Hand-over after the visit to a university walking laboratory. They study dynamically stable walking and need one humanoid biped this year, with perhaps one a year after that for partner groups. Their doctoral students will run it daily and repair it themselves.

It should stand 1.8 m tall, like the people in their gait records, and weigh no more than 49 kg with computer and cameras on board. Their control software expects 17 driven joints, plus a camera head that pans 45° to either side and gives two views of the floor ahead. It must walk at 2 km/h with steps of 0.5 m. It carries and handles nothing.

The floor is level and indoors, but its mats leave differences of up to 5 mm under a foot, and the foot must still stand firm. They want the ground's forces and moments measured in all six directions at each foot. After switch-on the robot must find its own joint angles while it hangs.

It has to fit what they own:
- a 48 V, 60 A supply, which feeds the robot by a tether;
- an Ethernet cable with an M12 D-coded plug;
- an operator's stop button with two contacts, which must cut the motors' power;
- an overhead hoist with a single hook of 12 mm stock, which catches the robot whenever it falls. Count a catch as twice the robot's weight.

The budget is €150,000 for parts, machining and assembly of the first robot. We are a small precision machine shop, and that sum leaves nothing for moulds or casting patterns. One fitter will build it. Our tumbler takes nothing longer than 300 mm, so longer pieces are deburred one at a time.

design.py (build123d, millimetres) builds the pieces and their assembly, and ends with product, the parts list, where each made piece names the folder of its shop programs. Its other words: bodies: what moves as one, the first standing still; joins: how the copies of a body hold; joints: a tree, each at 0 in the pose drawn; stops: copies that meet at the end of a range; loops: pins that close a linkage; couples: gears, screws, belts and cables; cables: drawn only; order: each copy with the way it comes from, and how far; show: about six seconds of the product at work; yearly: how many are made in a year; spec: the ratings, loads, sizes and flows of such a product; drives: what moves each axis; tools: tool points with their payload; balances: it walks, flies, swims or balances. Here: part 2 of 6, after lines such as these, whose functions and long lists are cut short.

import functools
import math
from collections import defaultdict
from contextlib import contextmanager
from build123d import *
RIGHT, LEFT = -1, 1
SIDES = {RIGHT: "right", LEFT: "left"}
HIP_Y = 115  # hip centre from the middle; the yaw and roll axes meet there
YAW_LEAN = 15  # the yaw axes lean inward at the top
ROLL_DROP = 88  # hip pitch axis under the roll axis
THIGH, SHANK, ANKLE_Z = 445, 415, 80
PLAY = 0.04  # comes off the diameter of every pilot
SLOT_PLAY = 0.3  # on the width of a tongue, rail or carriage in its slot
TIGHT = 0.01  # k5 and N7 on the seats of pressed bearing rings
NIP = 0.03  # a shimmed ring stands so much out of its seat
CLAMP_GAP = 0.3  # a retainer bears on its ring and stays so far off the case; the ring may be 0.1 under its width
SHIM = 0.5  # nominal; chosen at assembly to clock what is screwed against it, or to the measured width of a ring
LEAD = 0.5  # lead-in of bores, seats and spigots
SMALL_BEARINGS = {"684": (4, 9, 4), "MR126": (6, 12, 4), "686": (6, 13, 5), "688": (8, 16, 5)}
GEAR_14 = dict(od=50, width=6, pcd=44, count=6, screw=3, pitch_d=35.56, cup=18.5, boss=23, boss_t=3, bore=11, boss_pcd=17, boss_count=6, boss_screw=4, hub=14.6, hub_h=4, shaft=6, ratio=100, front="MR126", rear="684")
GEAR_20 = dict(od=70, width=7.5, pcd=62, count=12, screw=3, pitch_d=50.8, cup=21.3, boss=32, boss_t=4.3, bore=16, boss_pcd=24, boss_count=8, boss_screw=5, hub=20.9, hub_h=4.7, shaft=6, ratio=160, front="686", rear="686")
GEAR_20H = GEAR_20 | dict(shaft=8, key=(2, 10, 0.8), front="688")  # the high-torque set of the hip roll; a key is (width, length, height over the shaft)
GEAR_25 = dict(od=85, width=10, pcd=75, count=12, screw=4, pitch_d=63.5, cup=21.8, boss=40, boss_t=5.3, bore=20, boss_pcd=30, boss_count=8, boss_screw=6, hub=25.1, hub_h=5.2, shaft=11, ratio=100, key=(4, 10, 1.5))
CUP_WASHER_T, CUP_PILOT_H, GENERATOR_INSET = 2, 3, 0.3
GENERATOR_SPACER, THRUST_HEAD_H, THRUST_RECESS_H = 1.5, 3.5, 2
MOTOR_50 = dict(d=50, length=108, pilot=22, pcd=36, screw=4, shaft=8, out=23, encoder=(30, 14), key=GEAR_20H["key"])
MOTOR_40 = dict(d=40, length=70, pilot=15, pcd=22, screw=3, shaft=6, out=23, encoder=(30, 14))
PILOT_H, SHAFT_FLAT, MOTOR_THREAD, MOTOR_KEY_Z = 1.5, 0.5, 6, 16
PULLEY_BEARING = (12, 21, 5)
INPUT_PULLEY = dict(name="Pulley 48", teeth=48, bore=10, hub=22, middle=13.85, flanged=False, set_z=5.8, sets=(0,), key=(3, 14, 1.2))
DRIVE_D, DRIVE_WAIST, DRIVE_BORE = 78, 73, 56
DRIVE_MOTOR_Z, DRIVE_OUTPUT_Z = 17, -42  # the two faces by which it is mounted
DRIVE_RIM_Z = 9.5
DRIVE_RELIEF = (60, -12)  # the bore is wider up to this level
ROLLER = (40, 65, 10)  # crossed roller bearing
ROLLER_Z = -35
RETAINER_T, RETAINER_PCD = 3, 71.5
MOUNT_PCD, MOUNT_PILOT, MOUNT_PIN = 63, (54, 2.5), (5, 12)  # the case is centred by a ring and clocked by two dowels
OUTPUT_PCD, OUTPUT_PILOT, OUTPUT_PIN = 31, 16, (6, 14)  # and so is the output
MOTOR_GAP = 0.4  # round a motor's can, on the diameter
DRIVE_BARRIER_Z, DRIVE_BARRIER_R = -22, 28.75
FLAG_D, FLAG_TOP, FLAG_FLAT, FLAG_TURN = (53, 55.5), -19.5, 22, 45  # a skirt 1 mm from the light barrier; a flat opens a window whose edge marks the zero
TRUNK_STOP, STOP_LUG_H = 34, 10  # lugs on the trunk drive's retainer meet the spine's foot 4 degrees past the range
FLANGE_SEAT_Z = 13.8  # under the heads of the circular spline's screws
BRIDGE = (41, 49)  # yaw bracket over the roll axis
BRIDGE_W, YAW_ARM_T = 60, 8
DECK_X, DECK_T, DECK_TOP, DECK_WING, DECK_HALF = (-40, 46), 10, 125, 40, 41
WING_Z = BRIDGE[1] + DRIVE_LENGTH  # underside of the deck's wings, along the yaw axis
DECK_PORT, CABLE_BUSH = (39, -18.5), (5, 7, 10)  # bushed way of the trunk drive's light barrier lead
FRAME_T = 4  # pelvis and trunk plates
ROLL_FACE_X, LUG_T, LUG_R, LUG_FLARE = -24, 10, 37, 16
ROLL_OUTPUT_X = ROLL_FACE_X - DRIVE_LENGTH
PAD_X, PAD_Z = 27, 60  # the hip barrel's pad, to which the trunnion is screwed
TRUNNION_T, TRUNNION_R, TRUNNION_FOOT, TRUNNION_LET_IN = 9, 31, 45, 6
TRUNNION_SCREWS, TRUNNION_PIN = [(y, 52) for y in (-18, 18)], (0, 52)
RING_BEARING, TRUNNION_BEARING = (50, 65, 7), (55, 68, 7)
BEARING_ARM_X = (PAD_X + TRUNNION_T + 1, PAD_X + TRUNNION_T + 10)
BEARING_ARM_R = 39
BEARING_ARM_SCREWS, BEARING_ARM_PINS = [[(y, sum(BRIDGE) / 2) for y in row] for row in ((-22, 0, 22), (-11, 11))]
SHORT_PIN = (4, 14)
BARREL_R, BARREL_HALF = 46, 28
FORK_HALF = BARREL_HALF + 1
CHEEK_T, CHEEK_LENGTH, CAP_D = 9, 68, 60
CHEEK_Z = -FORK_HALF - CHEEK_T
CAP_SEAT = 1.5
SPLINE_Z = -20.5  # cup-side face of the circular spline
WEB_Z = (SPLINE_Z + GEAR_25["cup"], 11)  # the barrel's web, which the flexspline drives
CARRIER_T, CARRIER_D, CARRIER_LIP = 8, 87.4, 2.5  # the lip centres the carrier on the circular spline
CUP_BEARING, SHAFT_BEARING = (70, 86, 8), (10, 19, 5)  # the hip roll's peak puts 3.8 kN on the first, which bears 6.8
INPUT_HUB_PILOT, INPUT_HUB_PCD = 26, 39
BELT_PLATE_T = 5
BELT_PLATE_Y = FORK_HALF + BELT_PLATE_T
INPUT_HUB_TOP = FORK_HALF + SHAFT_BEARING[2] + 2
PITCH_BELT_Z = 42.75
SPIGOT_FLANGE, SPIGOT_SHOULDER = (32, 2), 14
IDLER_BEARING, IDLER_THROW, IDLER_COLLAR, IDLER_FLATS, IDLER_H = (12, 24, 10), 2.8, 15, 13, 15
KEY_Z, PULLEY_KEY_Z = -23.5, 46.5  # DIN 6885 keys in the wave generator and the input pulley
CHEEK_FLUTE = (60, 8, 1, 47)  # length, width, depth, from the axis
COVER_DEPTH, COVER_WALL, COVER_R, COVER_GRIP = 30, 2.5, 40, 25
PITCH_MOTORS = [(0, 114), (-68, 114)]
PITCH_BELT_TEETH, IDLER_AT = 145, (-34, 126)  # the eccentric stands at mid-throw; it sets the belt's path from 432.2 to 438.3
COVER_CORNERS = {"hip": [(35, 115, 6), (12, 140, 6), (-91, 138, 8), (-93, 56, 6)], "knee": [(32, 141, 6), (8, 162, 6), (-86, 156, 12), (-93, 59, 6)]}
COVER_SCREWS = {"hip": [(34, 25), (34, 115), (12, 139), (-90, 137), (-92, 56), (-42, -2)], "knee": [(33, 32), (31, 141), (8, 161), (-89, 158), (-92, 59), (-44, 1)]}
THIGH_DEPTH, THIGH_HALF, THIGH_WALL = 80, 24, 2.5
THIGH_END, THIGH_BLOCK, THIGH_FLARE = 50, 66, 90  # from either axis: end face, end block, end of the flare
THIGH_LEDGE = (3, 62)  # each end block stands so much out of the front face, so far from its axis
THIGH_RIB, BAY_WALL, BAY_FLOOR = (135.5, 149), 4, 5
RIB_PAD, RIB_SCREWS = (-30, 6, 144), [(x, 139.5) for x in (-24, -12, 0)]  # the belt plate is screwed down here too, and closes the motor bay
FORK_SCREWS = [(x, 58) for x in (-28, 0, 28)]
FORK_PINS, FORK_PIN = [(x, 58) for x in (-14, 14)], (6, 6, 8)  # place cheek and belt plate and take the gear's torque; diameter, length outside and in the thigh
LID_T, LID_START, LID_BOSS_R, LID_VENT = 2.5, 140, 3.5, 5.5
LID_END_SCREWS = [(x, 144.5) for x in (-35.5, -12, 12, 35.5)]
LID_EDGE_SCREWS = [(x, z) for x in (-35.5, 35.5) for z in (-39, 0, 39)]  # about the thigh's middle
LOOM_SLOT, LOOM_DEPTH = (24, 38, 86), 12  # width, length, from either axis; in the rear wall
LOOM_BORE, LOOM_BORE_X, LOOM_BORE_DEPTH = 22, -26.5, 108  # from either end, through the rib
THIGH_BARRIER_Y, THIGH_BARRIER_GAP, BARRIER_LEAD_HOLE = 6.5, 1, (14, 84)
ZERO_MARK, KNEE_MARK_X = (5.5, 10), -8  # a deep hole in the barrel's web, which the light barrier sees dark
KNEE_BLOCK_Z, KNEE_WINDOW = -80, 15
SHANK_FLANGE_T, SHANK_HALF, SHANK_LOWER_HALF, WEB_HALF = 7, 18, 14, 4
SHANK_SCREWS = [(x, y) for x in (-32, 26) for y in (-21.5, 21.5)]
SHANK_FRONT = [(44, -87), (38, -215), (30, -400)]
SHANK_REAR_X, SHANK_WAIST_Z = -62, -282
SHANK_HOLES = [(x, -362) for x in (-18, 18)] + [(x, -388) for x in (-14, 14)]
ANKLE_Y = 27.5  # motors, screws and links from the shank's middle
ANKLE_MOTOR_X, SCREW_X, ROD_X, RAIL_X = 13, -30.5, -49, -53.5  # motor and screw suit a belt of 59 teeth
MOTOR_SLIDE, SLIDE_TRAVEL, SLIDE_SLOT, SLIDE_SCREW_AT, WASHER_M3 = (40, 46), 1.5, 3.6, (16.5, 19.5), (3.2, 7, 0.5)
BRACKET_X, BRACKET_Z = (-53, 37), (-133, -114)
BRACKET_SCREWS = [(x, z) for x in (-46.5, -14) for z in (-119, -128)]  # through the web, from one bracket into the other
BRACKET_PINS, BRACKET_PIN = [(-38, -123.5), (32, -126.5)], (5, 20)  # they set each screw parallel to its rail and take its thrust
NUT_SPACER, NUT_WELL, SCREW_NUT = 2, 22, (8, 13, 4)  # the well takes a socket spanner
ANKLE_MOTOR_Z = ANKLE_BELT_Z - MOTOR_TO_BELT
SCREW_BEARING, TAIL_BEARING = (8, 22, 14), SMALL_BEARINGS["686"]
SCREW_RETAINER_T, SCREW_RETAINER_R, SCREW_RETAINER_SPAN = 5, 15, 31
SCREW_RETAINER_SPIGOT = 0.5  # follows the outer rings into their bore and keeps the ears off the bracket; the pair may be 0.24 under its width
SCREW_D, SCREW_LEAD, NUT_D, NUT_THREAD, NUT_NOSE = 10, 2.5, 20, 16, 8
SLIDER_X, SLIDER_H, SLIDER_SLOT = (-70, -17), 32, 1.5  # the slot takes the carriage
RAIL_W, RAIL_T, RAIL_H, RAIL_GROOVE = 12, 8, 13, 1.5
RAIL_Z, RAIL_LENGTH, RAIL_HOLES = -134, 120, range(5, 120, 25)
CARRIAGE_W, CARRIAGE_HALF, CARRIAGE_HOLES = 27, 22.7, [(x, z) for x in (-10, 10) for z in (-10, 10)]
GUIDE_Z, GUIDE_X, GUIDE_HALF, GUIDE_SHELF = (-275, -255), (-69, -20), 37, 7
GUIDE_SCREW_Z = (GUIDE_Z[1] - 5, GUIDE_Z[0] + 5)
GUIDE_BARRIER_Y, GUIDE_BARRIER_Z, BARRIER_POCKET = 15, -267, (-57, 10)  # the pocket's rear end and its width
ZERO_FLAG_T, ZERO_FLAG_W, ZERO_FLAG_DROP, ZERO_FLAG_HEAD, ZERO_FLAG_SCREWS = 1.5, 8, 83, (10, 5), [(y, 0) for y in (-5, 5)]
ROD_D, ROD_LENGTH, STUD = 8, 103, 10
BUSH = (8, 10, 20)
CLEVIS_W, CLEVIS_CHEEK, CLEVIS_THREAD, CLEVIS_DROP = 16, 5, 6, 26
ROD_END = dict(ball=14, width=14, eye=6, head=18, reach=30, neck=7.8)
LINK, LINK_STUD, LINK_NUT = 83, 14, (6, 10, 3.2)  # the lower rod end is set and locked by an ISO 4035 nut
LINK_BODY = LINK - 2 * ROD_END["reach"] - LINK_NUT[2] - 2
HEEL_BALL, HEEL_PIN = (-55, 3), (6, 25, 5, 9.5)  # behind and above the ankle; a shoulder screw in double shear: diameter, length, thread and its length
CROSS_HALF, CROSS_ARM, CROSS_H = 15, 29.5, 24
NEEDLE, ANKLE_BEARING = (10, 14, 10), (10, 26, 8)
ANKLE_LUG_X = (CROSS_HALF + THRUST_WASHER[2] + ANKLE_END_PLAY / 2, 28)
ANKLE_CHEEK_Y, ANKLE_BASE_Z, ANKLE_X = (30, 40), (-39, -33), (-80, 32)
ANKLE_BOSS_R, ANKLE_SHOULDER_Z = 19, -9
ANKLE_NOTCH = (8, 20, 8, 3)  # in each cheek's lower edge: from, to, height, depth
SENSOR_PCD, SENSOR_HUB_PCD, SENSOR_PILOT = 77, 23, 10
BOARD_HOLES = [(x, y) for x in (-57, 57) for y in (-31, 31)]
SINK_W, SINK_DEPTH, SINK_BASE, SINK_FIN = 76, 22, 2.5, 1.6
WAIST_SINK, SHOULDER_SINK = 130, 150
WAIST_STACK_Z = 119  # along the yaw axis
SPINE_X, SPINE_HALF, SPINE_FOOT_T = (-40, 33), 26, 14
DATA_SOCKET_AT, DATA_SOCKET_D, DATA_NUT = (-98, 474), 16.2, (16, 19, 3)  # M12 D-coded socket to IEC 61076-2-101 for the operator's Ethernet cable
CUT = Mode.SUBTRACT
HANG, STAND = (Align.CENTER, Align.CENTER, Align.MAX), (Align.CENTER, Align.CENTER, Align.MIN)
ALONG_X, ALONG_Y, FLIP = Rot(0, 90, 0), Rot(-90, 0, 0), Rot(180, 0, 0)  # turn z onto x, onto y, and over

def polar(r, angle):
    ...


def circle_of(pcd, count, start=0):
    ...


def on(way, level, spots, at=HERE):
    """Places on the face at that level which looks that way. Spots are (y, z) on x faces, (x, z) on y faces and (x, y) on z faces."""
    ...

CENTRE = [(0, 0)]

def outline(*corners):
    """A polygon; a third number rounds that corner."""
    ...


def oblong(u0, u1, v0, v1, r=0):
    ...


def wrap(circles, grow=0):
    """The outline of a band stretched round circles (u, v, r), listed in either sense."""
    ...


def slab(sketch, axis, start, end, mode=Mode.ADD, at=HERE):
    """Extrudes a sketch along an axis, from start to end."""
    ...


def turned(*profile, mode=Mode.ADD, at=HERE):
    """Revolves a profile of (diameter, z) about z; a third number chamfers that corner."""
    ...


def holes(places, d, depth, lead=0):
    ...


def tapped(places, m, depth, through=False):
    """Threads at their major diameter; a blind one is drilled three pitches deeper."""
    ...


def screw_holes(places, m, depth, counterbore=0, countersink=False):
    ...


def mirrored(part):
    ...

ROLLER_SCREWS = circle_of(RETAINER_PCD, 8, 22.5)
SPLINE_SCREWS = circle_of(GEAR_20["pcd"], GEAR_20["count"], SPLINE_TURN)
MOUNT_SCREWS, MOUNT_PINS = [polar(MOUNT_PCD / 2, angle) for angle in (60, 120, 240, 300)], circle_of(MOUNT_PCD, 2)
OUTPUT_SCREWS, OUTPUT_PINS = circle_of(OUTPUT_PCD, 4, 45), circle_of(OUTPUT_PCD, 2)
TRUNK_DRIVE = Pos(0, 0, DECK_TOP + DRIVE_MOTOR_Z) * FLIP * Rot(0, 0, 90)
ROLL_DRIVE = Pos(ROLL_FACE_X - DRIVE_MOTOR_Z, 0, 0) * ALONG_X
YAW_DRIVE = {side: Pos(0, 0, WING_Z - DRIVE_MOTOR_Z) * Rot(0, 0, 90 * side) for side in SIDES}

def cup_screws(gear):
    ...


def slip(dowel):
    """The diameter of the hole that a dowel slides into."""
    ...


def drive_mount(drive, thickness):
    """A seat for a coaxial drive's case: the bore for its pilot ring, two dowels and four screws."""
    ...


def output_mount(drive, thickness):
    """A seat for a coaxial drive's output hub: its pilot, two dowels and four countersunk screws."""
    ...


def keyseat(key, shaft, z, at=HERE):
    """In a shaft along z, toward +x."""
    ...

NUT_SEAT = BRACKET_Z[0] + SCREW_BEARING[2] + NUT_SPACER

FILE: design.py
def make_data_socket():
    """Its flange lies inside the wall, on z = 0; the thread for the nut and the keyed insert point to -z."""
    m = DATA_NUT[0]
    with BuildPart() as socket_body:
        turned((0, 9), (m, 9), (m, 3), (20, 3), (20, 0), (m, 0), (m, -10, 0.4), (12, -10), (12, -1), (8.4, -1), (8.4, -9.5), (0, -9.5))
        holes(on("-z", -9.5, circle_of(5.5, 4, 45)), 1, 8)
        slab(oblong(3.85, 4.5, -0.45, 0.45), "z", -9.5, -1, CUT)
    return socket_body.part


# ================================================================ coaxial drive
def make_drive_housing():
    face, seat, (relief, ledge) = ROLLER_Z + CLAMP_GAP, ROLLER_Z + ROLLER[2], DRIVE_RELIEF
    with BuildPart() as housing:
        turned((ROLLER[1], face, LEAD), (DRIVE_D, face, LEAD), (DRIVE_D, -18), (DRIVE_WAIST, -18), (DRIVE_WAIST, -8), (DRIVE_D, -8), (DRIVE_D, DRIVE_RIM_Z, LEAD),
               (GEAR_20["od"], DRIVE_RIM_Z, LEAD), (GEAR_20["od"], 0), (DRIVE_BORE, 0), (DRIVE_BORE, ledge), (relief, ledge), (relief, seat), (ROLLER[1], seat))
        tapped(on("+z", 0, SPLINE_SCREWS), 3, 7)
        tapped(on("-z", face, ROLLER_SCREWS), 3, 7)
        tapped(on("+x", DRIVE_D / 2, [(0, DRIVE_BARRIER_Z)]), 4, 12, through=True)
    return housing.part


def retainer_ring():
    turned((DRIVE_BORE, 0), (DRIVE_D, 0), (DRIVE_D, RETAINER_T), (DRIVE_BORE, RETAINER_T))
    screw_holes(on("+z", RETAINER_T, ROLLER_SCREWS), 3, RETAINER_T)


def make_bearing_retainer():
    with BuildPart() as ring:
        retainer_ring()
        chamfer(ring.edges().group_by(Axis.Z)[0].sort_by(SortBy.RADIUS)[-1], LEAD)
    return ring.part


def make_stop_ring():
    """The trunk drive's retainer. The flanks of its two lugs lie where the sides of the spine's foot do at either stop."""
    apex = SPINE_HALF / math.cos(math.radians(TRUNK_STOP))
    ends = [(apex + x, y) for x, y in (polar(20, TRUNK_STOP - 90), polar(20, 90 - TRUNK_STOP))]
    with BuildPart() as ring:
        retainer_ring()
        with BuildSketch() as lugs:
            with PolarLocations(0, 2):
                add(outline((apex, 0, 2), *ends))
            Circle(DRIVE_D / 2, mode=Mode.INTERSECT)
        extrude(lugs.sketch, amount=STOP_LUG_H, dir=(0, 0, -1))
    return ring.part


def make_output_hub():
    """The cup seat lies solid on it, to carry the torque; a shim on the shoulder, chosen to the inner ring's width, gives the ring its nip."""
    top, face, shoulder = ROLLER_Z + ROLLER[2], DRIVE_OUTPUT_Z, ROLLER_Z - SHIM + NIP
    with BuildPart() as hub:
        turned((10, face - 3), (OUTPUT_PILOT - PLAY, face - 3, LEAD), (OUTPUT_PILOT - PLAY, face), (48, face, LEAD), (48, shoulder), (ROLLER[0], shoulder), (ROLLER[0], top, LEAD), (10, top))
        tapped(on("+z", top, cup_screws(GEAR_20)), GEAR_20["boss_screw"], 7.5)
        tapped(on("-z", face, OUTPUT_SCREWS), 5, 10)
        holes(on("-z", face, OUTPUT_PINS), OUTPUT_PIN[0], OUTPUT_PIN[1] / 2 + 0.5, 0.3)
    return hub.part


def cup_seat_outline():
    """(diameter, z) of the cup seat's underside and rim."""
    low = ROLLER_Z + ROLLER[2]
    return [(0, low - 3), (10 - PLAY, low - 3), (10 - PLAY, low), (47, low), (47, low + 0.5), (FLAG_D[1], low + 0.5), (FLAG_D[1], FLAG_TOP)]


def cup_pilot_outline(gear):
    """(diameter, z) of the pilot that centres a flexspline, and of the seat of the rear bearing in it."""
    (_, d, width), pilot, top = SMALL_BEARINGS[gear["rear"]], gear["bore"] - PLAY, CUP_PILOT_H - gear["cup"]
    floor = top - width
    return [(pilot, -gear["cup"]), (pilot, top, 0.3), (d - TIGHT, top, 0.3), (d - TIGHT, floor), (d - 2, floor), (d - 2, floor - 0.5), (0, floor - 0.5)]


def make_cup_seat():
    """Clamps the bearing's inner ring, centres the flexspline and keeps its grease in; its skirt is the light barrier's flag."""
    (centre, tip, *rim), low, top = cup_seat_outline(), ROLLER_Z + ROLLER[2], -GEAR_20["cup"]
    with BuildPart() as seat:
        turned(centre, (*tip, LEAD), *rim, (FLAG_D[0], FLAG_TOP), (FLAG_D[0], top - 1), (GEAR_20["boss"], top - 1), (GEAR_20["boss"], top), *cup_pilot_outline(GEAR_20))
        screw_holes(on("+z", top, cup_screws(GEAR_20)), GEAR_20["boss_screw"], top - low)
        slab(oblong(FLAG_FLAT, FLAG_D[1], -FLAG_D[1] / 2, FLAG_D[1] / 2), "z", low, FLAG_TOP, CUT)
    return seat.part


def thrust_pin(gear):
    """Stands in the rear bearing's inner ring and bears on the wave generator's hub, clear of the motor's shaft."""
    (bore, _, width), seat, top = SMALL_BEARINGS[gear["rear"]], CUP_PILOT_H - gear["cup"], -gear["hub_h"]
    journal, stem, head, recess = bore + TIGHT / 2, bore + 1.5, gear["shaft"] + 4, gear["shaft"] + 1  # k5 on so small a journal
    with BuildPart() as pin:
        turned((0, seat - width), (journal, seat - width, 0.3), (journal, seat), (stem, seat), (stem, top - THRUST_HEAD_H), (head, top - THRUST_HEAD_H), (head, top, 0.3),
               (recess, top), (recess, top - THRUST_RECESS_H), (0, top - THRUST_RECESS_H))
    return pin.part


def make_thrust_pin_14():
    return thrust_pin(GEAR_14)


def make_thrust_pin_20():
    """It clears the thicker shaft of the hip roll too."""
    return thrust_pin(GEAR_20H)


def cup_washer(gear):
    with BuildPart() as washer:
        turned((gear["bore"], 0), (gear["boss"], 0), (gear["boss"], CUP_WASHER_T), (gear["bore"], CUP_WASHER_T))
        screw_holes(on("+z", CUP_WASHER_T, cup_screws(gear)), gear["boss_screw"], CUP_WASHER_T)
    return washer.part


def make_cup_washer_14():
    return cup_washer(GEAR_14)


def make_cup_washer_20():
    return cup_washer(GEAR_20)


def make_cup_washer_25():
    return cup_washer(GEAR_25)


def front_bearing_z(gear):
    return gear["width"] - GENERATOR_INSET + GENERATOR_SPACER


def flange_bore(gear, motor, top):
    """(diameter, z) through a motor's flange, from the face at that level down: the motor's pilot, a shoulder, and the seat of the front bearing."""
    (_, d, width), ledge = SMALL_BEARINGS[gear["front"]], top - PILOT_H - 0.3
    shoulder = front_bearing_z(gear) + width
    return [(motor["pilot"], top, 0.3), (motor["pilot"], ledge), (d - 2, ledge), (d - 2, shoulder), (d, shoulder), (d, gear["width"] + 1, 0.3)]


def motor_flange(gear, motor, count):
    low, top, step, (pilot, rise) = GEAR_20["width"], DRIVE_MOTOR_Z, DRIVE_RIM_Z + 0.5, MOUNT_PILOT
    with BuildPart() as flange:
        turned((DRIVE_BORE, low + 1), (DRIVE_BORE, low), (GEAR_20["od"] - PLAY, low, 0.3), (GEAR_20["od"] - PLAY, step), (DRIVE_D, step), (DRIVE_D, top, LEAD),
               (pilot - PLAY, top), (pilot - PLAY, top + rise, LEAD), (motor["d"] + MOTOR_GAP, top + rise), (motor["d"] + MOTOR_GAP, top), *flange_bore(gear, motor, top))
        screw_holes(on("+z", top, SPLINE_SCREWS), 3, top - low, counterbore=top - FLANGE_SEAT_Z)
        screw_holes(on("-z", low + 1, circle_of(motor["pcd"], count)), motor["screw"], top - low - 1, counterbore=motor["screw"])
        tapped(on("+z", top, MOUNT_SCREWS), 5, top - low, through=True)
        holes(on("+z", top, MOUNT_PINS), MOUNT_PIN[0], MOUNT_PIN[1] / 2 + 0.5, 0.3)
    return flange.part


def make_motor_flange():
    return motor_flange(GEAR_20, MOTOR_40, 3)


def make_roll_motor_flange():
    return motor_flange(GEAR_20H, MOTOR_50, 6)


# ================================================================ pelvis and hips
def yaw_frame(side):
    return Pos(0, side * HIP_Y, 0) * Rot(side * YAW_LEAN, 0, 0)


def on_wing(side, outward, along):
    """(y, z) of a point that lies outward of the yaw axis and along it."""
    point = (yaw_frame(side) * Pos(0, side * outward, along)).position
    return point.Y, point.Z


DECK_SCREWS = [on_wing(s, y, WING_Z + DECK_T / 2) for s in SIDES for y in (-24, 24)] + [(y, DECK_TOP - DECK_T / 2) for y in (-26, 26)]


def make_pelvis_deck():
    """A raised middle for the trunk drive, and a sloping wing for each yaw drive."""
    half = [[(s * (DECK_HALF - DECK_T), DECK_TOP - DECK_T, 6.5), (*on_wing(s, -DECK_WING - DECK_T, WING_Z), 3), on_wing(s, DECK_WING, WING_Z), on_wing(s, DECK_WING, WING_Z + DECK_T),
             (*on_wing(s, 2 - DECK_WING, WING_Z + DECK_T), 6.5), (s * DECK_HALF, DECK_TOP, 2)] for s in SIDES]
    with BuildPart() as deck:
        slab(outline(*half[0][::-1], *half[1]), "x", *DECK_X)
        drive_mount(TRUNK_DRIVE, DECK_T)
        holes(on("+z", DECK_TOP, [DECK_PORT]), CABLE_BUSH[1], DECK_T)
        for side in SIDES:
            drive_mount(yaw_frame(side) * YAW_DRIVE[side], DECK_T)
        tapped(on("-x", DECK_X[0], DECK_SCREWS) + on("+x", DECK_X[1], DECK_SCREWS), 4, 8)
    return deck.part


def make_pelvis_plate():
    """Front and rear wall of the pelvis; each wing carries an amplifier stack, under whose board the screws lie flush."""
    low, high, w = WAIST_STACK_Z - WAIST_SINK / 2, WAIST_STACK_Z + WAIST_SINK / 2, SINK_W / 2
    half = [[(*on_wing(s, -w, low + 22), 8), (*on_wing(s, -w, low), 3), (*on_wing(s, w, low), 3), (*on_wing(s, w, high), 3), (*on_wing(s, -w, high), 3), (*on_wing(s, -w, high - 38), 8)] for s in SIDES]
    with BuildPart() as plate:
        slab(outline(*half[0][::-1], *half[1]), "x", 0, FRAME_T)
        screw_holes(on("+x", FRAME_T, DECK_SCREWS), 4, FRAME_T, countersink=True)
        tapped(on("+x", FRAME_T, [on_wing(s, y, WAIST_STACK_Z + z) for s in SIDES for z, y in BOARD_HOLES]), 3, FRAME_T, through=True)
    return plate.part


def make_yaw_bracket():
    rear, half = ROLL_OUTPUT_X - YAW_ARM_T, BRIDGE_W / 2
    with BuildPart() as bracket:
        slab(outline((-half, BRIDGE[1]), (-half, -half, half - 0.5), (half, -half, half - 0.5), (half, BRIDGE[1])), "x", rear, ROLL_OUTPUT_X)
        slab(oblong(-half, half, *BRIDGE), "x", rear, BEARING_ARM_X[0])
        output_mount(YAW_DRIVE[LEFT], BRIDGE[1] - BRIDGE[0])
        output_mount(ROLL_DRIVE, YAW_ARM_T)
        tapped(on("+x", BEARING_ARM_X[0], BEARING_ARM_SCREWS), 4, 9)
        holes(on("+x", BEARING_ARM_X[0], BEARING_ARM_PINS), slip(SHORT_PIN), SHORT_PIN[1] / 2 + 1)
    return bracket.part


def make_bearing_arm():
    x0, x1 = BEARING_ARM_X
    with BuildPart() as arm:
        slab(wrap([(0, 0, BEARING_ARM_R), (BRIDGE_W / 2 - 3, BRIDGE[1] - 3, 3), (3 - BRIDGE_W / 2, BRIDGE[1] - 3, 3)]), "x", x0, x1)
        holes(on("-x", x0, CENTRE), TRUNNION_BEARING[1] - TIGHT, TRUNNION_BEARING[2], LEAD)
        holes(on("-x", x0, CENTRE), TRUNNION_BEARING[1] - 4, x1 - x0)
        holes(on("-x", x0, BEARING_ARM_PINS), SHORT_PIN[0], x1 - x0, 0.3)
        screw_holes(on("+x", x1, BEARING_ARM_SCREWS), 4, x1 - x0)
    return arm.part


def make_roll_trunnion():
    """Sleeves the roll motor and runs in the bearing arm. The sleeve shares the lug's bore with the roll drive, which puts both on one axis; in the hip barrel's frame."""
    axis, rear, front, seat = Pos(0, 0, ROLL_DROP) * ALONG_X, ROLL_FACE_X + LUG_T - TRUNNION_LET_IN, PAD_X + TRUNNION_T, BEARING_ARM_X[0]
    sleeve, journal, foot = MOUNT_PILOT[0] - PLAY, TRUNNION_BEARING[0] + TIGHT, [(s * (BARREL_HALF - 3), TRUNNION_FOOT + 3, 3) for s in SIDES]
    with BuildPart() as trunnion:
        slab(wrap([(0, ROLL_DROP, TRUNNION_R), *foot]), "x", PAD_X, front)
        turned((0, rear), (sleeve, rear, LEAD), (sleeve, PAD_X), (0, PAD_X), at=axis)
        turned((0, front), (journal + 3.5, front), (journal + 3.5, seat), (journal, seat), (journal, seat + TRUNNION_BEARING[2], LEAD), (0, seat + TRUNNION_BEARING[2]), at=axis)
        holes(on("-x", rear, [(0, ROLL_DROP)]), MOTOR_50["d"] + MOTOR_GAP, 70, 0.3)
        screw_holes(on("+x", front, TRUNNION_SCREWS), 5, TRUNNION_T, counterbore=5)
        holes(on("+x", front, [TRUNNION_PIN]), slip(OUTPUT_PIN), TRUNNION_T, 0.3)
    return trunnion.part


# ================================================================ pitch drive
def barrel_bores():
    """Room for the gear, the two bearing seats, and the web that the flexspline drives."""
    seat, floor = SPLINE_Z + CARRIER_T, WEB_Z[0] + 1.2
    holes(on("-y", -BARREL_HALF, CENTRE), CARRIER_D + 0.6, seat + BARREL_HALF, LEAD)
    holes(on("-y", seat, CENTRE), CUP_BEARING[1] - TIGHT, CUP_BEARING[2], 0.3)
    holes(on("-y", seat, CENTRE), CUP_BEARING[1] - 5, floor - seat)
    holes(on("+y", BARREL_HALF, CENTRE), RING_BEARING[1] - TIGHT, RING_BEARING[2], LEAD)
    holes(on("+y", BARREL_HALF, CENTRE), RING_BEARING[1] - 4, BARREL_HALF - WEB_Z[1])
    turned((0, WEB_Z[0] - 3), (GEAR_25["bore"] - PLAY, WEB_Z[0] - 3, LEAD), (GEAR_25["bore"] - PLAY, WEB_Z[0]), (GEAR_25["boss"], WEB_Z[0]), (GEAR_25["boss"], floor), (0, floor), at=ALONG_Y)
    holes(on("+y", WEB_Z[1], CENTRE), 13, BARREL_HALF)
    tapped(on("+y", WEB_Z[1], cup_screws(GEAR_25)), GEAR_25["boss_screw"], WEB_Z[1] - WEB_Z[0], through=True)


@functools.cache
def make_left_hip_barrel():
    y, z = polar(LUG_R, -LUG_FLARE)
    flank = [(BARREL_HALF, 0), (BARREL_HALF, ROLL_DROP + z - (y - BARREL_HALF) / math.tan(math.radians(LUG_FLARE)), 10), (y, ROLL_DROP + z)]
    with BuildPart() as barrel:
        turned((0, -BARREL_HALF), (2 * BARREL_R, -BARREL_HALF), (2 * BARREL_R, BARREL_HALF), (0, BARREL_HALF), at=ALONG_Y)
        slab(oblong(ROLL_FACE_X, PAD_X, 0, PAD_Z), "y", -BARREL_HALF, BARREL_HALF)
        slab(outline(*flank, *[(-y, z, *r) for y, z, *r in flank[::-1]]), "x", ROLL_FACE_X, ROLL_FACE_X + LUG_T)
        turned((0, ROLL_FACE_X), (2 * LUG_R, ROLL_FACE_X), (2 * LUG_R, ROLL_FACE_X + LUG_T), (0, ROLL_FACE_X + LUG_T), at=Pos(0, 0, ROLL_DROP) * ALONG_X)
        fillet([e for e in barrel.edges().filter_by(Axis.Y) if 30 < e.center().Z < BARREL_R and abs(e.center().X) > 20], 5.5)
        barrel_bores()
        drive_mount(Pos(0, 0, ROLL_DROP) * ROLL_DRIVE, LUG_T)
        tapped(on("+x", PAD_X, TRUNNION_SCREWS), 5, 10)
        holes(on("+x", PAD_X, [TRUNNION_PIN]), OUTPUT_PIN[0], OUTPUT_PIN[1] / 2 + 1)
        holes(on("-z", -BARREL_R, [(0, THIGH_BARRIER_Y)]), *ZERO_MARK)
    return barrel.part


def make_right_hip_barrel():
    return mirrored(make_left_hip_barrel())


@functools.cache
def make_left_knee_barrel():
    """The square corner at the front is the kneecap."""
    with BuildPart() as barrel:
        slab(outline((-BARREL_R, BARREL_R, BARREL_R - 0.5), (-BARREL_R + 2, KNEE_BLOCK_Z), (BARREL_R - 2, KNEE_BLOCK_Z), (BARREL_R, BARREL_R, 8)), "y", -BARREL_HALF, BARREL_HALF)
        barrel_bores()
        slab(outline((-KNEE_WINDOW, KNEE_BLOCK_Z), (KNEE_WINDOW, KNEE_BLOCK_Z), (KNEE_WINDOW, -50), (-KNEE_WINDOW, -50)), "x", -BARREL_R, BARREL_R, CUT)
        for y in (-BARREL_HALF, BARREL_HALF - 10):
            slab(oblong(-25, 19, -73, -52, 6), "y", y, y + 10, CUT)
        tapped(on("-z", KNEE_BLOCK_Z, SHANK_SCREWS), 5, 11)
        holes(on("+z", BARREL_R, [(KNEE_MARK_X, THIGH_BARRIER_Y)]), *ZERO_MARK)
    return barrel.part


def make_right_knee_barrel():
    return mirrored(make_left_knee_barrel())


def make_spline_carrier():
    """Sits over the circular spline's rim, takes its screws and carries the barrel's inner bearing."""
    seat, lip = SPLINE_Z + CARRIER_T, SPLINE_Z - CARRIER_LIP
    with BuildPart() as ring:
        turned((65, SPLINE_Z), (GEAR_25["od"], SPLINE_Z), (GEAR_25["od"], lip, 0.3), (CARRIER_D, lip), (CARRIER_D, seat - 1, LEAD), (CUP_BEARING[0] + 4.5, seat - 1), (CUP_BEARING[0] + 4.5, seat), (CUP_BEARING[0] + TIGHT, seat),
               (CUP_BEARING[0] + TIGHT, seat + CUP_BEARING[2], LEAD), (65, seat + CUP_BEARING[2]))
        tapped(on("-z", SPLINE_Z, circle_of(GEAR_25["pcd"], GEAR_25["count"])), 4, CARRIER_T, through=True)
    return ring.part


CHEEK_SEAT_Z = SPLINE_Z - GEAR_25["width"]
CHEEK_COUNTERBORE = 4.2


def make_fork_cheek():
    """The inner cheek of the thigh's fork; it reaches along +y."""
    corner = THIGH_DEPTH / 2 - 3
    with BuildPart() as cheek:
        slab(wrap([(0, 0, BARREL_R), (corner, CHEEK_LENGTH - 3, 3), (-corner, CHEEK_LENGTH - 3, 3)]), "z", CHEEK_Z, -FORK_HALF)
        holes(on("+z", -FORK_HALF, CENTRE), GEAR_25["od"], -FORK_HALF - CHEEK_SEAT_Z, 0.3)
        holes(on("+z", CHEEK_SEAT_Z, CENTRE), 66, 1)
        holes(on("+z", CHEEK_SEAT_Z - 1, CENTRE), SHAFT_BEARING[1] - TIGHT, CHEEK_T, 0.3)
        holes(on("-z", CHEEK_Z, CENTRE), CAP_D, CAP_SEAT)
        with BuildSketch(Plane.XY.offset(CHEEK_Z)):
            with Locations((0, CHEEK_FLUTE[3])):
                SlotOverall(*CHEEK_FLUTE[:2])
        extrude(amount=CHEEK_FLUTE[2], mode=CUT)
        screw_holes(on("-z", CHEEK_Z, circle_of(GEAR_25["pcd"], GEAR_25["count"])), 4, CHEEK_T, CHEEK_COUNTERBORE)
        screw_holes(on("-z", CHEEK_Z, FORK_SCREWS), 5, CHEEK_T, countersink=True)
        holes(on("+z", -FORK_HALF, FORK_PINS), FORK_PIN[0], FORK_PIN[1] + 0.5)
    return cheek.part


def make_bearing_cap():
    with BuildPart() as cap:
        turned((0, -2), (CAP_D + 0.09, -2), (CAP_D + 0.09, 0, 0.3), (16, 0), (16, -0.6), (0, -0.6))
    return cap.part


INPUT_COLLAR_Z = SPLINE_Z + GEAR_25["hub_h"]
INPUT_END_Z = PITCH_BELT_Z + INPUT_PULLEY["middle"] - 0.6


def make_input_shaft():
    journal, seat, low = SHAFT_BEARING[0] + TIGHT, GEAR_25["shaft"] - 0.02, CHEEK_SEAT_Z - 1
    end = INPUT_PULLEY["bore"] - 0.02
    with BuildPart() as shaft:
        turned((0, low - 5), (journal, low - 5, LEAD), (journal, low), (seat, low), (seat, INPUT_COLLAR_Z), (14, INPUT_COLLAR_Z), (14, INPUT_COLLAR_Z + 2.5), (12, INPUT_COLLAR_Z + 2.5),
               (12, FORK_HALF), (journal, FORK_HALF), (journal, INPUT_HUB_TOP - 1), (end, INPUT_HUB_TOP), (end, INPUT_END_Z, LEAD), (0, INPUT_END_Z))
        keyseat(GEAR_25["key"], GEAR_25["shaft"], KEY_Z)
        keyseat(INPUT_PULLEY["key"], INPUT_PULLEY["bore"], PULLEY_KEY_Z)
    return shaft.part


INPUT_HUB_SCREWS = circle_of(INPUT_HUB_PCD, 4, 45)


def make_input_hub():
    low, lip = BARREL_HALF - RING_BEARING[2], FORK_HALF + SHAFT_BEARING[2]
    with BuildPart() as hub:
        turned((SHAFT_BEARING[1] - TIGHT, low, LEAD), (RING_BEARING[0] + TIGHT, low, LEAD), (RING_BEARING[0] + TIGHT, BARREL_HALF), (54, BARREL_HALF), (54, FORK_HALF), (INPUT_HUB_PILOT - PLAY, FORK_HALF),
               (INPUT_HUB_PILOT - PLAY, INPUT_HUB_TOP, LEAD), (16.5, INPUT_HUB_TOP), (16.5, lip), (SHAFT_BEARING[1] - TIGHT, lip))
        tapped(on("+z", FORK_HALF, INPUT_HUB_SCREWS), 4, FORK_HALF - low, through=True)
    return hub.part


def belt_plate(joint):
    """The outer cheek of the fork. It has no face side, so one serves both legs."""
    t = BELT_PLATE_T
    with BuildPart() as plate:
        slab(wrap([(0, 0, BARREL_R)] + COVER_CORNERS[joint]), "z", -t / 2, t / 2)
        for way, z in (("+z", t / 2), ("-z", -t / 2)):
            holes(on(way, z, CENTRE), INPUT_HUB_PILOT, t, LEAD)
            holes(on(way, z, PITCH_MOTORS), MOTOR_40["pilot"], t, 0.3)
        holes(on("+z", t / 2, FORK_PINS), FORK_PIN[0], t)
        screw_holes(on("+z", t / 2, INPUT_HUB_SCREWS + RIB_SCREWS), 4, t)
        screw_holes(on("+z", t / 2, FORK_SCREWS), 5, t)
        screw_holes(on("+z", t / 2, [(u + x, v + y) for u, v in PITCH_MOTORS for x, y in PITCH_MOTOR_SCREWS]), 3, t)
        tapped(on("+z", t / 2, [(IDLER_AT[0] + IDLER_THROW, IDLER_AT[1])]), 4, t, through=True)
        tapped(on("+z", t / 2, COVER_SCREWS[joint]), 3, t, through=True)
        slab(wrap([(-50, 40, 8), (-46, 80, 8), (-76, 72, 8)]), "z", -t, t, CUT)  # lightening window
    return plate.part


PITCH_MOTOR_SCREWS = [polar(MOTOR_40["pcd"] / 2, angle) for angle in (60, 120, 240, 300)]


def make_hip_belt_plate():
    return belt_plate("hip")


def make_knee_belt_plate():
    return belt_plate("knee")


# Above the belt plate. The pulley's bearing ends at the belt's middle, which leaves 8.75 of the shaft in the pulley and the set screws 6 from its tip.
PULLEY_BEARING_Z, IDLER_BEARING_Z = [PITCH_BELT_Z - BELT_PLATE_Y - drop for drop in (PULLEY_BEARING[2], IDLER_BEARING[2] / 2)]

def make_pulley_spigot():
    """Shares a bore of the belt plate or the motor slide with the motor, and takes the belt's pull off the motor's shaft."""
    (flange, t), pilot, journal, seat, bore = SPIGOT_FLANGE, MOTOR_40["pilot"] - PLAY, PULLEY_BEARING[0] + TIGHT, PULLEY_BEARING_Z, MOTOR_40["shaft"] + 1
    with BuildPart() as spigot:
        turned((bore, -3), (pilot, -3, 0.3), (pilot, 0), (flange, 0), (flange, t), (SPIGOT_SHOULDER, t), (SPIGOT_SHOULDER, seat), (journal, seat), (journal, seat + PULLEY_BEARING[2], 0.3), (bore, seat + PULLEY_BEARING[2]))
        screw_holes(on("+z", t, PITCH_MOTOR_SCREWS), 3, t, countersink=True)
    return spigot.part


def make_idler_eccentric():
    """A spanner on its flats swings the idler into the back of the belt; its screw locks it."""
    journal, seat = IDLER_BEARING[0] + TIGHT, IDLER_BEARING_Z
    with BuildPart() as eccentric:
        turned((0, 0), (IDLER_COLLAR, 0), (IDLER_COLLAR, seat), (journal, seat), (journal, IDLER_H, 0.3), (0, IDLER_H))
        for side in SIDES:
            slab(oblong(-IDLER_COLLAR, IDLER_COLLAR, *sorted((side * IDLER_FLATS / 2, side * IDLER_COLLAR))), "z", 0, seat, CUT)
        screw_holes(on("+z", IDLER_H, [(IDLER_THROW, 0)]), 4, IDLER_H)
    return eccentric.part


@functools.cache
def belt_cover(joint):
    """Open on z = 0; it reaches along +y."""
    rim = [(0, 0, COVER_R)] + COVER_CORNERS[joint]
    with BuildPart() as cover:
        slab(wrap(rim), "z", 0, COVER_DEPTH)
        fillet(cover.edges().group_by(Axis.Z)[-1], 1.5)
        slab(wrap(rim, -COVER_WALL), "z", 0, COVER_DEPTH - COVER_WALL, CUT)
        with Locations(*COVER_SCREWS[joint]):
            Cylinder(5, COVER_DEPTH - COVER_WALL, align=STAND)
        screw_holes(on("+z", COVER_DEPTH, COVER_SCREWS[joint]), 3, COVER_DEPTH, counterbore=COVER_DEPTH - COVER_GRIP)
    return cover.part


def make_left_hip_cover():
    return belt_cover("hip")


def make_right_hip_cover():
    return mirrored(belt_cover("hip"))


def make_left_knee_cover():
    return mirrored(belt_cover("knee"))


def make_right_knee_cover():
    return belt_cover("knee")


# ================================================================ thigh
def both_ends(spots):
    """(x, distance from either axis) as (x, z) about the thigh's middle."""
    return [(x, end * (THIGH / 2 - v)) for end in (-1, 1) for x, v in spots]


LID_SCREWS = both_ends(LID_END_SCREWS) + LID_EDGE_SCREWS


def make_thigh():
    """Alike at both ends, so that it serves the other leg upside down; the origin is its middle. Belt plates and lid close it to a tube."""
    x, inside, bay, mid = THIGH_DEPTH / 2, THIGH_DEPTH / 2 - THIGH_WALL, THIGH_DEPTH / 2 - BAY_WALL, THIGH / 2
    flank = [(FORK_HALF, mid - THIGH_END), (FORK_HALF, mid - CHEEK_LENGTH - 2), (THIGH_HALF, mid - THIGH_FLARE, 20)]
    flank += [(y, -z, *r) for y, z, *r in flank[::-1]]
    with BuildSketch() as hollow:
        add(oblong(-inside, inside, THIGH_RIB[1] - mid, mid - THIGH_RIB[1]))
        with Locations(*LID_EDGE_SCREWS):
            Circle(LID_BOSS_R, mode=CUT)
        fillet([corner for corner in hollow.vertices() if abs(corner.X) > inside - 0.01], 8.5)
    with BuildPart() as thigh:
        slab(outline(*flank, *[(-y, -z, *r) for y, z, *r in flank]), "x", -x, x)
        for end in (-1, 1):  # ledges; motor bays, open toward the belt plates
            slab(oblong(x, x + THIGH_LEDGE[0], *sorted((end * (mid - THIGH_END), end * (mid - THIGH_LEDGE[1])))), "y", -FORK_HALF, FORK_HALF)
            slab(oblong(*RIB_PAD[:2], *sorted((end * (mid - THIGH_RIB[0]), end * (mid - RIB_PAD[2]))), 2), "y", 0, FORK_HALF)
            slab(oblong(-bay, bay, *sorted((end * (mid - THIGH_RIB[0]), end * (mid - THIGH_BLOCK))), 8.5), "y", BAY_FLOOR - THIGH_HALF, FORK_HALF, CUT)
        holes(on("+y", 0, both_ends(PITCH_MOTORS[:1])), MOTOR_40["d"] + 2, FORK_HALF)
        holes(on("+y", 0, both_ends([BARRIER_LEAD_HOLE])), CABLE_BUSH[1], FORK_HALF)
        slab(hollow.sketch, "y", -THIGH_HALF, THIGH_HALF - THIGH_WALL, CUT)
        slab(oblong(-x, x, LID_START - mid - 0.2, mid - LID_START + 0.2), "y", -THIGH_HALF, LID_T - THIGH_HALF, CUT)
        tapped(on("-y", LID_T - THIGH_HALF, LID_SCREWS), 3, 7)
        tapped(on("+y", FORK_HALF, both_ends(RIB_SCREWS)), 4, 8)
        for way, y in (("-y", -FORK_HALF), ("+y", FORK_HALF)):
            tapped(on(way, y, both_ends(FORK_SCREWS)), 5, 11)
            holes(on(way, y, both_ends(FORK_PINS)), slip(FORK_PIN), FORK_PIN[2] + 1, LEAD)
        with BuildSketch(Plane.YZ.offset(-x)):
            with Locations(*both_ends([(0, LOOM_SLOT[2])])):
                SlotOverall(LOOM_SLOT[1], LOOM_SLOT[0], rotation=90)
        extrude(amount=LOOM_DEPTH, mode=CUT)
        for way, end in (("+z", 1), ("-z", -1)):
            holes(on(way, end * (mid - THIGH_END), [(LOOM_BORE_X, 0)]), LOOM_BORE, LOOM_BORE_DEPTH)
            tapped(on(way, end * (mid - THIGH_END), [(0, THIGH_BARRIER_Y)]), 4, THIGH_BLOCK - THIGH_END, through=True)
    return thigh.part


def make_thigh_lid():
    with BuildPart() as lid:
        slab(oblong(-THIGH_DEPTH / 2, THIGH_DEPTH / 2, LID_START - THIGH / 2, THIGH / 2 - LID_START), "z", 0, LID_T)
        screw_holes(on("+z", LID_T, LID_SCREWS), 3, LID_T, countersink=True)
        holes(on("+z", LID_T, CENTRE), LID_VENT, LID_T)
    return lid.part


# ================================================================ shank
def rail_screws(side):
    """The two rails lie end for end, so that their screws miss each other in the web."""
    return [(RAIL_X, RAIL_Z - (d if side == LEFT else RAIL_LENGTH - d)) for d in RAIL_HOLES]


RAIL_Y = WEB_HALF - RAIL_GROOVE


def make_shank():
    top, under, end = KNEE_BLOCK_Z, KNEE_BLOCK_Z - SHANK_FLANGE_T, -SHANK - SHANK_LOWER_HALF
    rear, (inner, outer), front = -SHANK_FRONT[0][0], ANKLE_LUG_X, SHANK_FRONT[-1][0]
    calf = [(SHANK_REAR_X, SHANK_WAIST_Z + 4), (-46, SHANK_WAIST_Z - 6, 10), (-outer, -396, 10)]
    with BuildPart() as shank:
        slab(outline((rear, under), (rear, -100, 10), (SHANK_REAR_X, -114), *calf, (-outer, end), (-inner, end), (-inner, 20 - SHANK, 5.5), (inner, 20 - SHANK, 5.5), (inner, end), (front, end),
                     *SHANK_FRONT[::-1]), "y", -SHANK_HALF, SHANK_HALF)
        behind = [(x - 4, z) for x, z in SHANK_FRONT]
        for near, far in ((WEB_HALF, SHANK_HALF), (-SHANK_HALF, -WEB_HALF)):  # the pockets that make it an I-beam
            slab(outline((-70, under), (*behind[0], 5.5), behind[1], (behind[2][0] + 0.8, -382, 8), (-26, -382, 8), (-42.5, SHANK_WAIST_Z - 2), (-70, SHANK_WAIST_Z - 2)), "y", near, far, CUT)
        for near, far in ((SHANK_LOWER_HALF, SHANK_HALF), (-SHANK_HALF, -SHANK_LOWER_HALF)):
            slab(outline((-70, -260), (0, -260), (0, -382), (50, -382), (50, end), (-70, end)), "y", near, far, CUT)
        with BuildSketch(Plane.YZ):  # round ends of the two lugs
            with Locations((0, -SHANK)):
                Rectangle(2 * SHANK_HALF, 20, align=(Align.CENTER, Align.MAX))
                Circle(SHANK_LOWER_HALF, mode=CUT)
        extrude(amount=front, both=True, mode=CUT)
        slab(oblong(rear, -rear, -BARREL_HALF, BARREL_HALF), "z", under, top)
        slab(oblong(rear, -rear, SLOT_PLAY / 2 - KNEE_WINDOW, KNEE_WINDOW - SLOT_PLAY / 2), "z", top, top + 2)  # tongue in the knee barrel's window
        screw_holes(on("+z", top, SHANK_SCREWS), 5, SHANK_FLANGE_T)
        holes(on("+x", front, [(0, -SHANK)]), NEEDLE[1], front + outer, LEAD)
        groove = oblong(RAIL_X - RAIL_W / 2 - SLOT_PLAY, RAIL_X + RAIL_W / 2, RAIL_Z - RAIL_LENGTH - 5.5, RAIL_Z + 5.5, 5.3)
        for near, far in ((RAIL_Y, WEB_HALF), (-WEB_HALF, -RAIL_Y)):
            slab(groove, "y", near, far, CUT)
        screw_holes(on("+y", WEB_HALF, BRACKET_SCREWS), 4, 2 * WEB_HALF)
        holes(on("+y", WEB_HALF, BRACKET_PINS), BRACKET_PIN[0], 2 * WEB_HALF)
        tapped(on("+y", RAIL_Y, rail_screws(LEFT) + rail_screws(RIGHT)), 3, 2 * RAIL_Y, through=True)
        screw_holes(on("+y", SHANK_HALF, SHANK_HOLES), 5, 2 * SHANK_HALF)
        tapped(on("-x", SHANK_REAR_X, [(0, z) for z in GUIDE_SCREW_Z]), 4, 10)
    return shank.part


RETAINER_SCREWS = [(SCREW_X, y) for y in (-SCREW_RETAINER_SPAN / 2, SCREW_RETAINER_SPAN / 2)]
BRACKET_HALF, BRACKET_GRIP = ANKLE_Y - WEB_HALF, 18


def slide_screws(side):
    """About the motor's axis; the front corner at the web is left to the dowel."""
    x, y = SLIDE_SCREW_AT
    return [(-x, -y), (-x, y), (x, side * y)]


def screw_bracket(side):
    """Carries an ankle motor's slide and the bearing pair of its ball screw; the origin lies above it on the knee axis, and y = 0 is its middle."""
    low, top = BRACKET_Z
    step_x = ANKLE_MOTOR_X - MOTOR_SLIDE[0] / 2 - SLIDE_TRAVEL - 0.5
    with BuildPart() as bracket:
        slab(oblong(*BRACKET_X, -BRACKET_HALF, BRACKET_HALF, 2), "z", low, top)
        slab(oblong(step_x, BRACKET_X[1], -BRACKET_HALF, BRACKET_HALF), "z", ANKLE_MOTOR_Z, top, CUT)
        with BuildSketch(Plane.XY.offset(low)):
            with Locations((ANKLE_MOTOR_X, 0)):
                SlotCenterToCenter(2 * SLIDE_TRAVEL, MOTOR_40["d"] + 0.6)
                with Locations(*slide_screws(side)):
                    SlotCenterToCenter(2 * SLIDE_TRAVEL, SLIDE_SLOT)
        extrude(amount=top - low, mode=CUT)
        holes(on("-z", low, [(SCREW_X, 0)]), SCREW_BEARING[1], SCREW_BEARING[2], LEAD)
        holes(on("+z", top, [(SCREW_X, 0)]), 18, top - low)
        holes(on("+z", top, [(SCREW_X, 0)]), NUT_WELL, top - NUT_SEAT)
        tapped(on("-z", low, RETAINER_SCREWS), 4, 12)
        inner = "-y" if side == LEFT else "+y"
        holes(on(inner, -side * BRACKET_HALF, BRACKET_PINS), slip(BRACKET_PIN), BRACKET_PIN[1] / 2 - WEB_HALF + 1, 0.3)
        if side == LEFT:
            screw_holes(on("+y", BRACKET_HALF, BRACKET_SCREWS), 4, 2 * BRACKET_HALF, 2 * BRACKET_HALF - BRACKET_GRIP)
        else:
            tapped(on(inner, BRACKET_HALF, BRACKET_SCREWS), 4, 10)
    return bracket.part


def make_left_screw_bracket():
    return screw_bracket(LEFT)


def make_right_screw_bracket():
    return screw_bracket(RIGHT)


def make_motor_slide():
    """Holds an ankle motor and its spigot on one axis. It has no face side, so one serves both brackets."""
    (length, width), t = MOTOR_SLIDE, BELT_PLATE_T
    with BuildPart() as slide:
        slab(oblong(-length / 2, length / 2, -width / 2, width / 2, 2), "z", -t / 2, t / 2)
        holes(on("+z", t / 2, CENTRE) + on("-z", -t / 2, CENTRE), MOTOR_40["pilot"], t, 0.3)
        screw_holes(on("+z", t / 2, PITCH_MOTOR_SCREWS), 3, t)
        tapped(on("+z", t / 2, slide_screws(LEFT)), 3, t, through=True)
    return slide.part


SCREW_RETAINER_H = SCREW_RETAINER_T + SCREW_RETAINER_SPIGOT


def make_screw_retainer():
    """Its spigot bears on the outer rings, at z = 0."""
    ears, low = [(0, y) for _, y in RETAINER_SCREWS], -SCREW_RETAINER_H
    with BuildPart() as plate:
        slab(wrap([(*ears[0], 5.7), (0, 0, SCREW_RETAINER_R)]), "z", low, -SCREW_RETAINER_SPIGOT)
        mirror(about=Plane.XZ)
        Cylinder(SCREW_BEARING[1] / 2 - 0.1, SCREW_RETAINER_SPIGOT, align=HANG)
        holes(on("+z", 0, CENTRE), 18, SCREW_RETAINER_H)
        screw_holes(on("-z", low, ears), 4, SCREW_RETAINER_T, countersink=True)
    return plate.part


SLIDER_SEAT = ANKLE_Y - RAIL_Y - RAIL_H  # from the slider's middle to the carriage
SLIDER_HALF, SLIDER_COUNTERBORE = SLIDER_SEAT + SLIDER_SLOT, 2
SLIDER_SCREWS = [(RAIL_X + x, z) for x, z in CARRIAGE_HOLES]


def make_slider():
    """Alike on both faces, so that it serves either side of the web."""
    top, slot = SLIDER_H / 2, (CARRIAGE_W + SLOT_PLAY) / 2
    with BuildPart() as slider:
        slab(oblong(*SLIDER_X, -SLIDER_HALF, SLIDER_HALF, 1), "z", -top, top)
        holes(on("-z", -top, [(SCREW_X, 0)]), NUT_D, SLIDER_H - NUT_NOSE, LEAD)
        tapped(on("+z", top, [(SCREW_X, 0)]), NUT_THREAD, NUT_NOSE, through=True)
        tapped(on("-z", -top, [(ROD_X, 0)]), 6, STUD + 2)
        tapped(on("-x", SLIDER_X[0], ZERO_FLAG_SCREWS), 3, 6)
        for way, end in (("+y", 1), ("-y", -1)):
            slab(oblong(RAIL_X - slot, RAIL_X + slot, *sorted((end * SLIDER_SEAT, end * SLIDER_HALF))), "z", -top, top, CUT)
            screw_holes(on(way, end * SLIDER_SEAT, SLIDER_SCREWS), 3, SLIDER_SEAT, SLIDER_COUNTERBORE)
    return slider.part


def make_zero_flag():
    """About the middle of the slider's rear face; its blade lies toward -y. Turned over, it serves the other side of the web."""
    (w, h), blade = ZERO_FLAG_HEAD, GUIDE_BARRIER_Y - ANKLE_Y
    inner, outer, t = blade - ZERO_FLAG_W / 2, blade + ZERO_FLAG_W / 2, ZERO_FLAG_T / 2
    with BuildPart() as flag:
        slab(outline((inner, -ZERO_FLAG_DROP), (outer, -ZERO_FLAG_DROP), (outer, -h, 4), (w, -h, 2), (w, h, 2), (inner, h, 2)), "x", -t, t)
        screw_holes(on("+x", t, ZERO_FLAG_SCREWS), 3, ZERO_FLAG_T)
    return flag.part


GUIDE_BARRIERS = [(s * GUIDE_BARRIER_Y, GUIDE_BARRIER_Z) for s in SIDES]


def make_rod_guide():
    """Straddles the web; guides both push rods and steadies the tails of both screws."""
    low, top = GUIDE_Z
    with BuildPart() as guide:
        slab(oblong(*GUIDE_X, -GUIDE_HALF, GUIDE_HALF, 4), "z", low, top)
        slab(oblong(ROD_X + 7, GUIDE_X[1], -GUIDE_HALF, GUIDE_HALF), "z", low, top - GUIDE_SHELF, CUT)
        slab(oblong(SHANK_REAR_X, GUIDE_X[1], -WEB_HALF - PLAY, WEB_HALF + PLAY), "z", low, top, CUT)
        holes(on("+z", top, [(ROD_X, s * ANKLE_Y) for s in SIDES]), BUSH[1], top - low, LEAD)
        holes(on("+z", top, [(SCREW_X, s * ANKLE_Y) for s in SIDES]), TAIL_BEARING[1] - TIGHT, TAIL_BEARING[2], 0.3)
        holes(on("+z", top, [(SCREW_X, s * ANKLE_Y) for s in SIDES]), TAIL_BEARING[1] - 2.5, GUIDE_SHELF)
        end, width = BARRIER_POCKET
        for y, _ in GUIDE_BARRIERS:  # room for the light barriers' tails, under the shelf
            slab(oblong(end, GUIDE_X[1], y - width / 2, y + width / 2, 4.2), "z", low, top - GUIDE_SHELF, CUT)
        tapped(on("-x", GUIDE_X[0], GUIDE_BARRIERS), 4, end - GUIDE_X[0] + 1, through=True)
        screw_holes(on("-x", GUIDE_X[0], [(0, z) for z in GUIDE_SCREW_Z]), 4, SHANK_REAR_X - GUIDE_X[0])
    return guide.part


def studded_rod(d, length, lower=STUD):
    """A rod from z = 0 down, with an M6 stud and its relief at each end."""
    with BuildPart() as rod:
        turned((0, -length - lower), (6, -length - lower, 0.7), (6, -length - 2), (4.6, -length - 2), (4.6, -length), (d, -length, 0.3), (d, 0, 0.3), (4.6, 0), (4.6, 2), (6, 2), (6, STUD, 0.7), (0, STUD))
    return rod.part


def make_push_rod():
    return studded_rod(ROD_D - PLAY, ROD_LENGTH)


def make_ankle_link():
    return studded_rod(11, LINK_BODY, LINK_STUD)


def make_clevis():
    """The origin is the centre of the ball in it."""
    gap, half = ROD_END["width"] / 2, CLEVIS_W / 2
    with BuildPart() as clevis:
        slab(outline((-half, CLEVIS_DROP), (-half, -half, half - 0.5), (half, -half, half - 0.5), (half, CLEVIS_DROP)), "y", -gap - CLEVIS_THREAD, gap + CLEVIS_CHEEK)
        slab(oblong(-gap, gap, -half, ROD_END["head"] / 2 + 1), "x", -half, half, CUT)
        screw_holes(on("+y", gap + CLEVIS_CHEEK, CENTRE), 6, CLEVIS_CHEEK)
        tapped(on("-y", -gap - CLEVIS_THREAD, CENTRE), 6, CLEVIS_THREAD, through=True)
        tapped(on("+z", CLEVIS_DROP, CENTRE), 6, STUD + 1)
    return clevis.part


STUD_SEAT = 5.5  # the ankle studs' shoulders in the cross


def make_ankle_cross():
    waist = CROSS_H / 2
    with BuildPart() as cross:
        quarter = [(CROSS_HALF, waist), (10, waist + 5, 6), (10, CROSS_ARM)]
        half = [(x, -y, *r) for x, y, *r in quarter[::-1]] + quarter
        slab(outline(*half, *[(-x, -y, *r) for x, y, *r in half]), "z", -waist, waist)
        holes(on("+x", CROSS_HALF, CENTRE), NEEDLE[0], 2 * CROSS_HALF, LEAD)
        for way, end in (("+y", 1), ("-y", -1)):
            holes(on(way, end * CROSS_ARM, CENTRE), ANKLE_BEARING[0], STUD_SEAT, LEAD)
            tapped(on(way, end * (CROSS_ARM - STUD_SEAT), CENTRE), 8, 12)
        tapped(on("-z", -waist, CENTRE), 4, waist - 4, through=True)  # locks the roll pin
    return cross.part


# ================================================================ foot
SENSOR_HUB_SCREWS = circle_of(SENSOR_HUB_PCD, 4, 45)
SENSOR_SCREWS = [polar(SENSOR_PCD / 2, beam + side) for beam in (0, 120, 240) for side in (-38, 38)]


def make_ankle_bracket():
    (inner, outer), (low, floor), (rear, front) = ANKLE_CHEEK_Y, ANKLE_BASE_Z, ANKLE_X
    heel = HEEL_BALL[0]
    with BuildPart() as bracket:
        slab(outline((rear, low), (front, low), (front, -4, 8), (ANKLE_BOSS_R * 0.6, ANKLE_BOSS_R, 14), (-ANKLE_BOSS_R * 0.6, ANKLE_BOSS_R, 14), (-36, ANKLE_SHOULDER_Z, 8), (rear, ANKLE_SHOULDER_Z)), "y", -outer, outer)
        for x0, x1, half in ((heel + 8, front + 20, inner), (heel + 8, -24, outer - 4), (rear - 20, heel - 8, outer - 4)):
            slab(oblong(x0, x1, -half, half, 6.5), "z", floor, ANKLE_BOSS_R, CUT)
        post, ear = ANKLE_Y - ROD_END["width"] / 2, ANKLE_Y + ROD_END["width"] / 2 + SLOT_PLAY / 2
        for y0, y1 in ((-outer, -ear), (-post, post), (ear, outer)):  # each heel ball lies between the post and an ear
            slab(oblong(heel - 8, heel + 8, y0, y1), "z", ANKLE_SHOULDER_Z, HEEL_BALL[1] + 6)
        for way, end in (("+y", 1), ("-y", -1)):
            holes(on(way, end * outer, CENTRE), ANKLE_BEARING[1] - TIGHT, ANKLE_BEARING[2], LEAD)
            holes(on(way, end * outer, CENTRE), ANKLE_BEARING[1] - 4, outer - inner)
            slab(oblong(*ANKLE_NOTCH[:2], low - 5, low + ANKLE_NOTCH[2], 3.2), "y", *sorted((end * outer, end * (outer - ANKLE_NOTCH[3]))), CUT)
            holes(on(way, end * outer, [HEEL_BALL]), HEEL_PIN[0], HEEL_PIN[1] + 1, 0.3)
            tapped(on(way, end * (outer - HEEL_PIN[1] - 1), [HEEL_BALL]), HEEL_PIN[2], HEEL_PIN[3] + 0.5)
        holes(on("+z", floor, CENTRE), SENSOR_PILOT, floor - low)
        screw_holes(on("+z", floor, SENSOR_HUB_SCREWS), 5, floor - low, countersink=True)
    return bracket.part
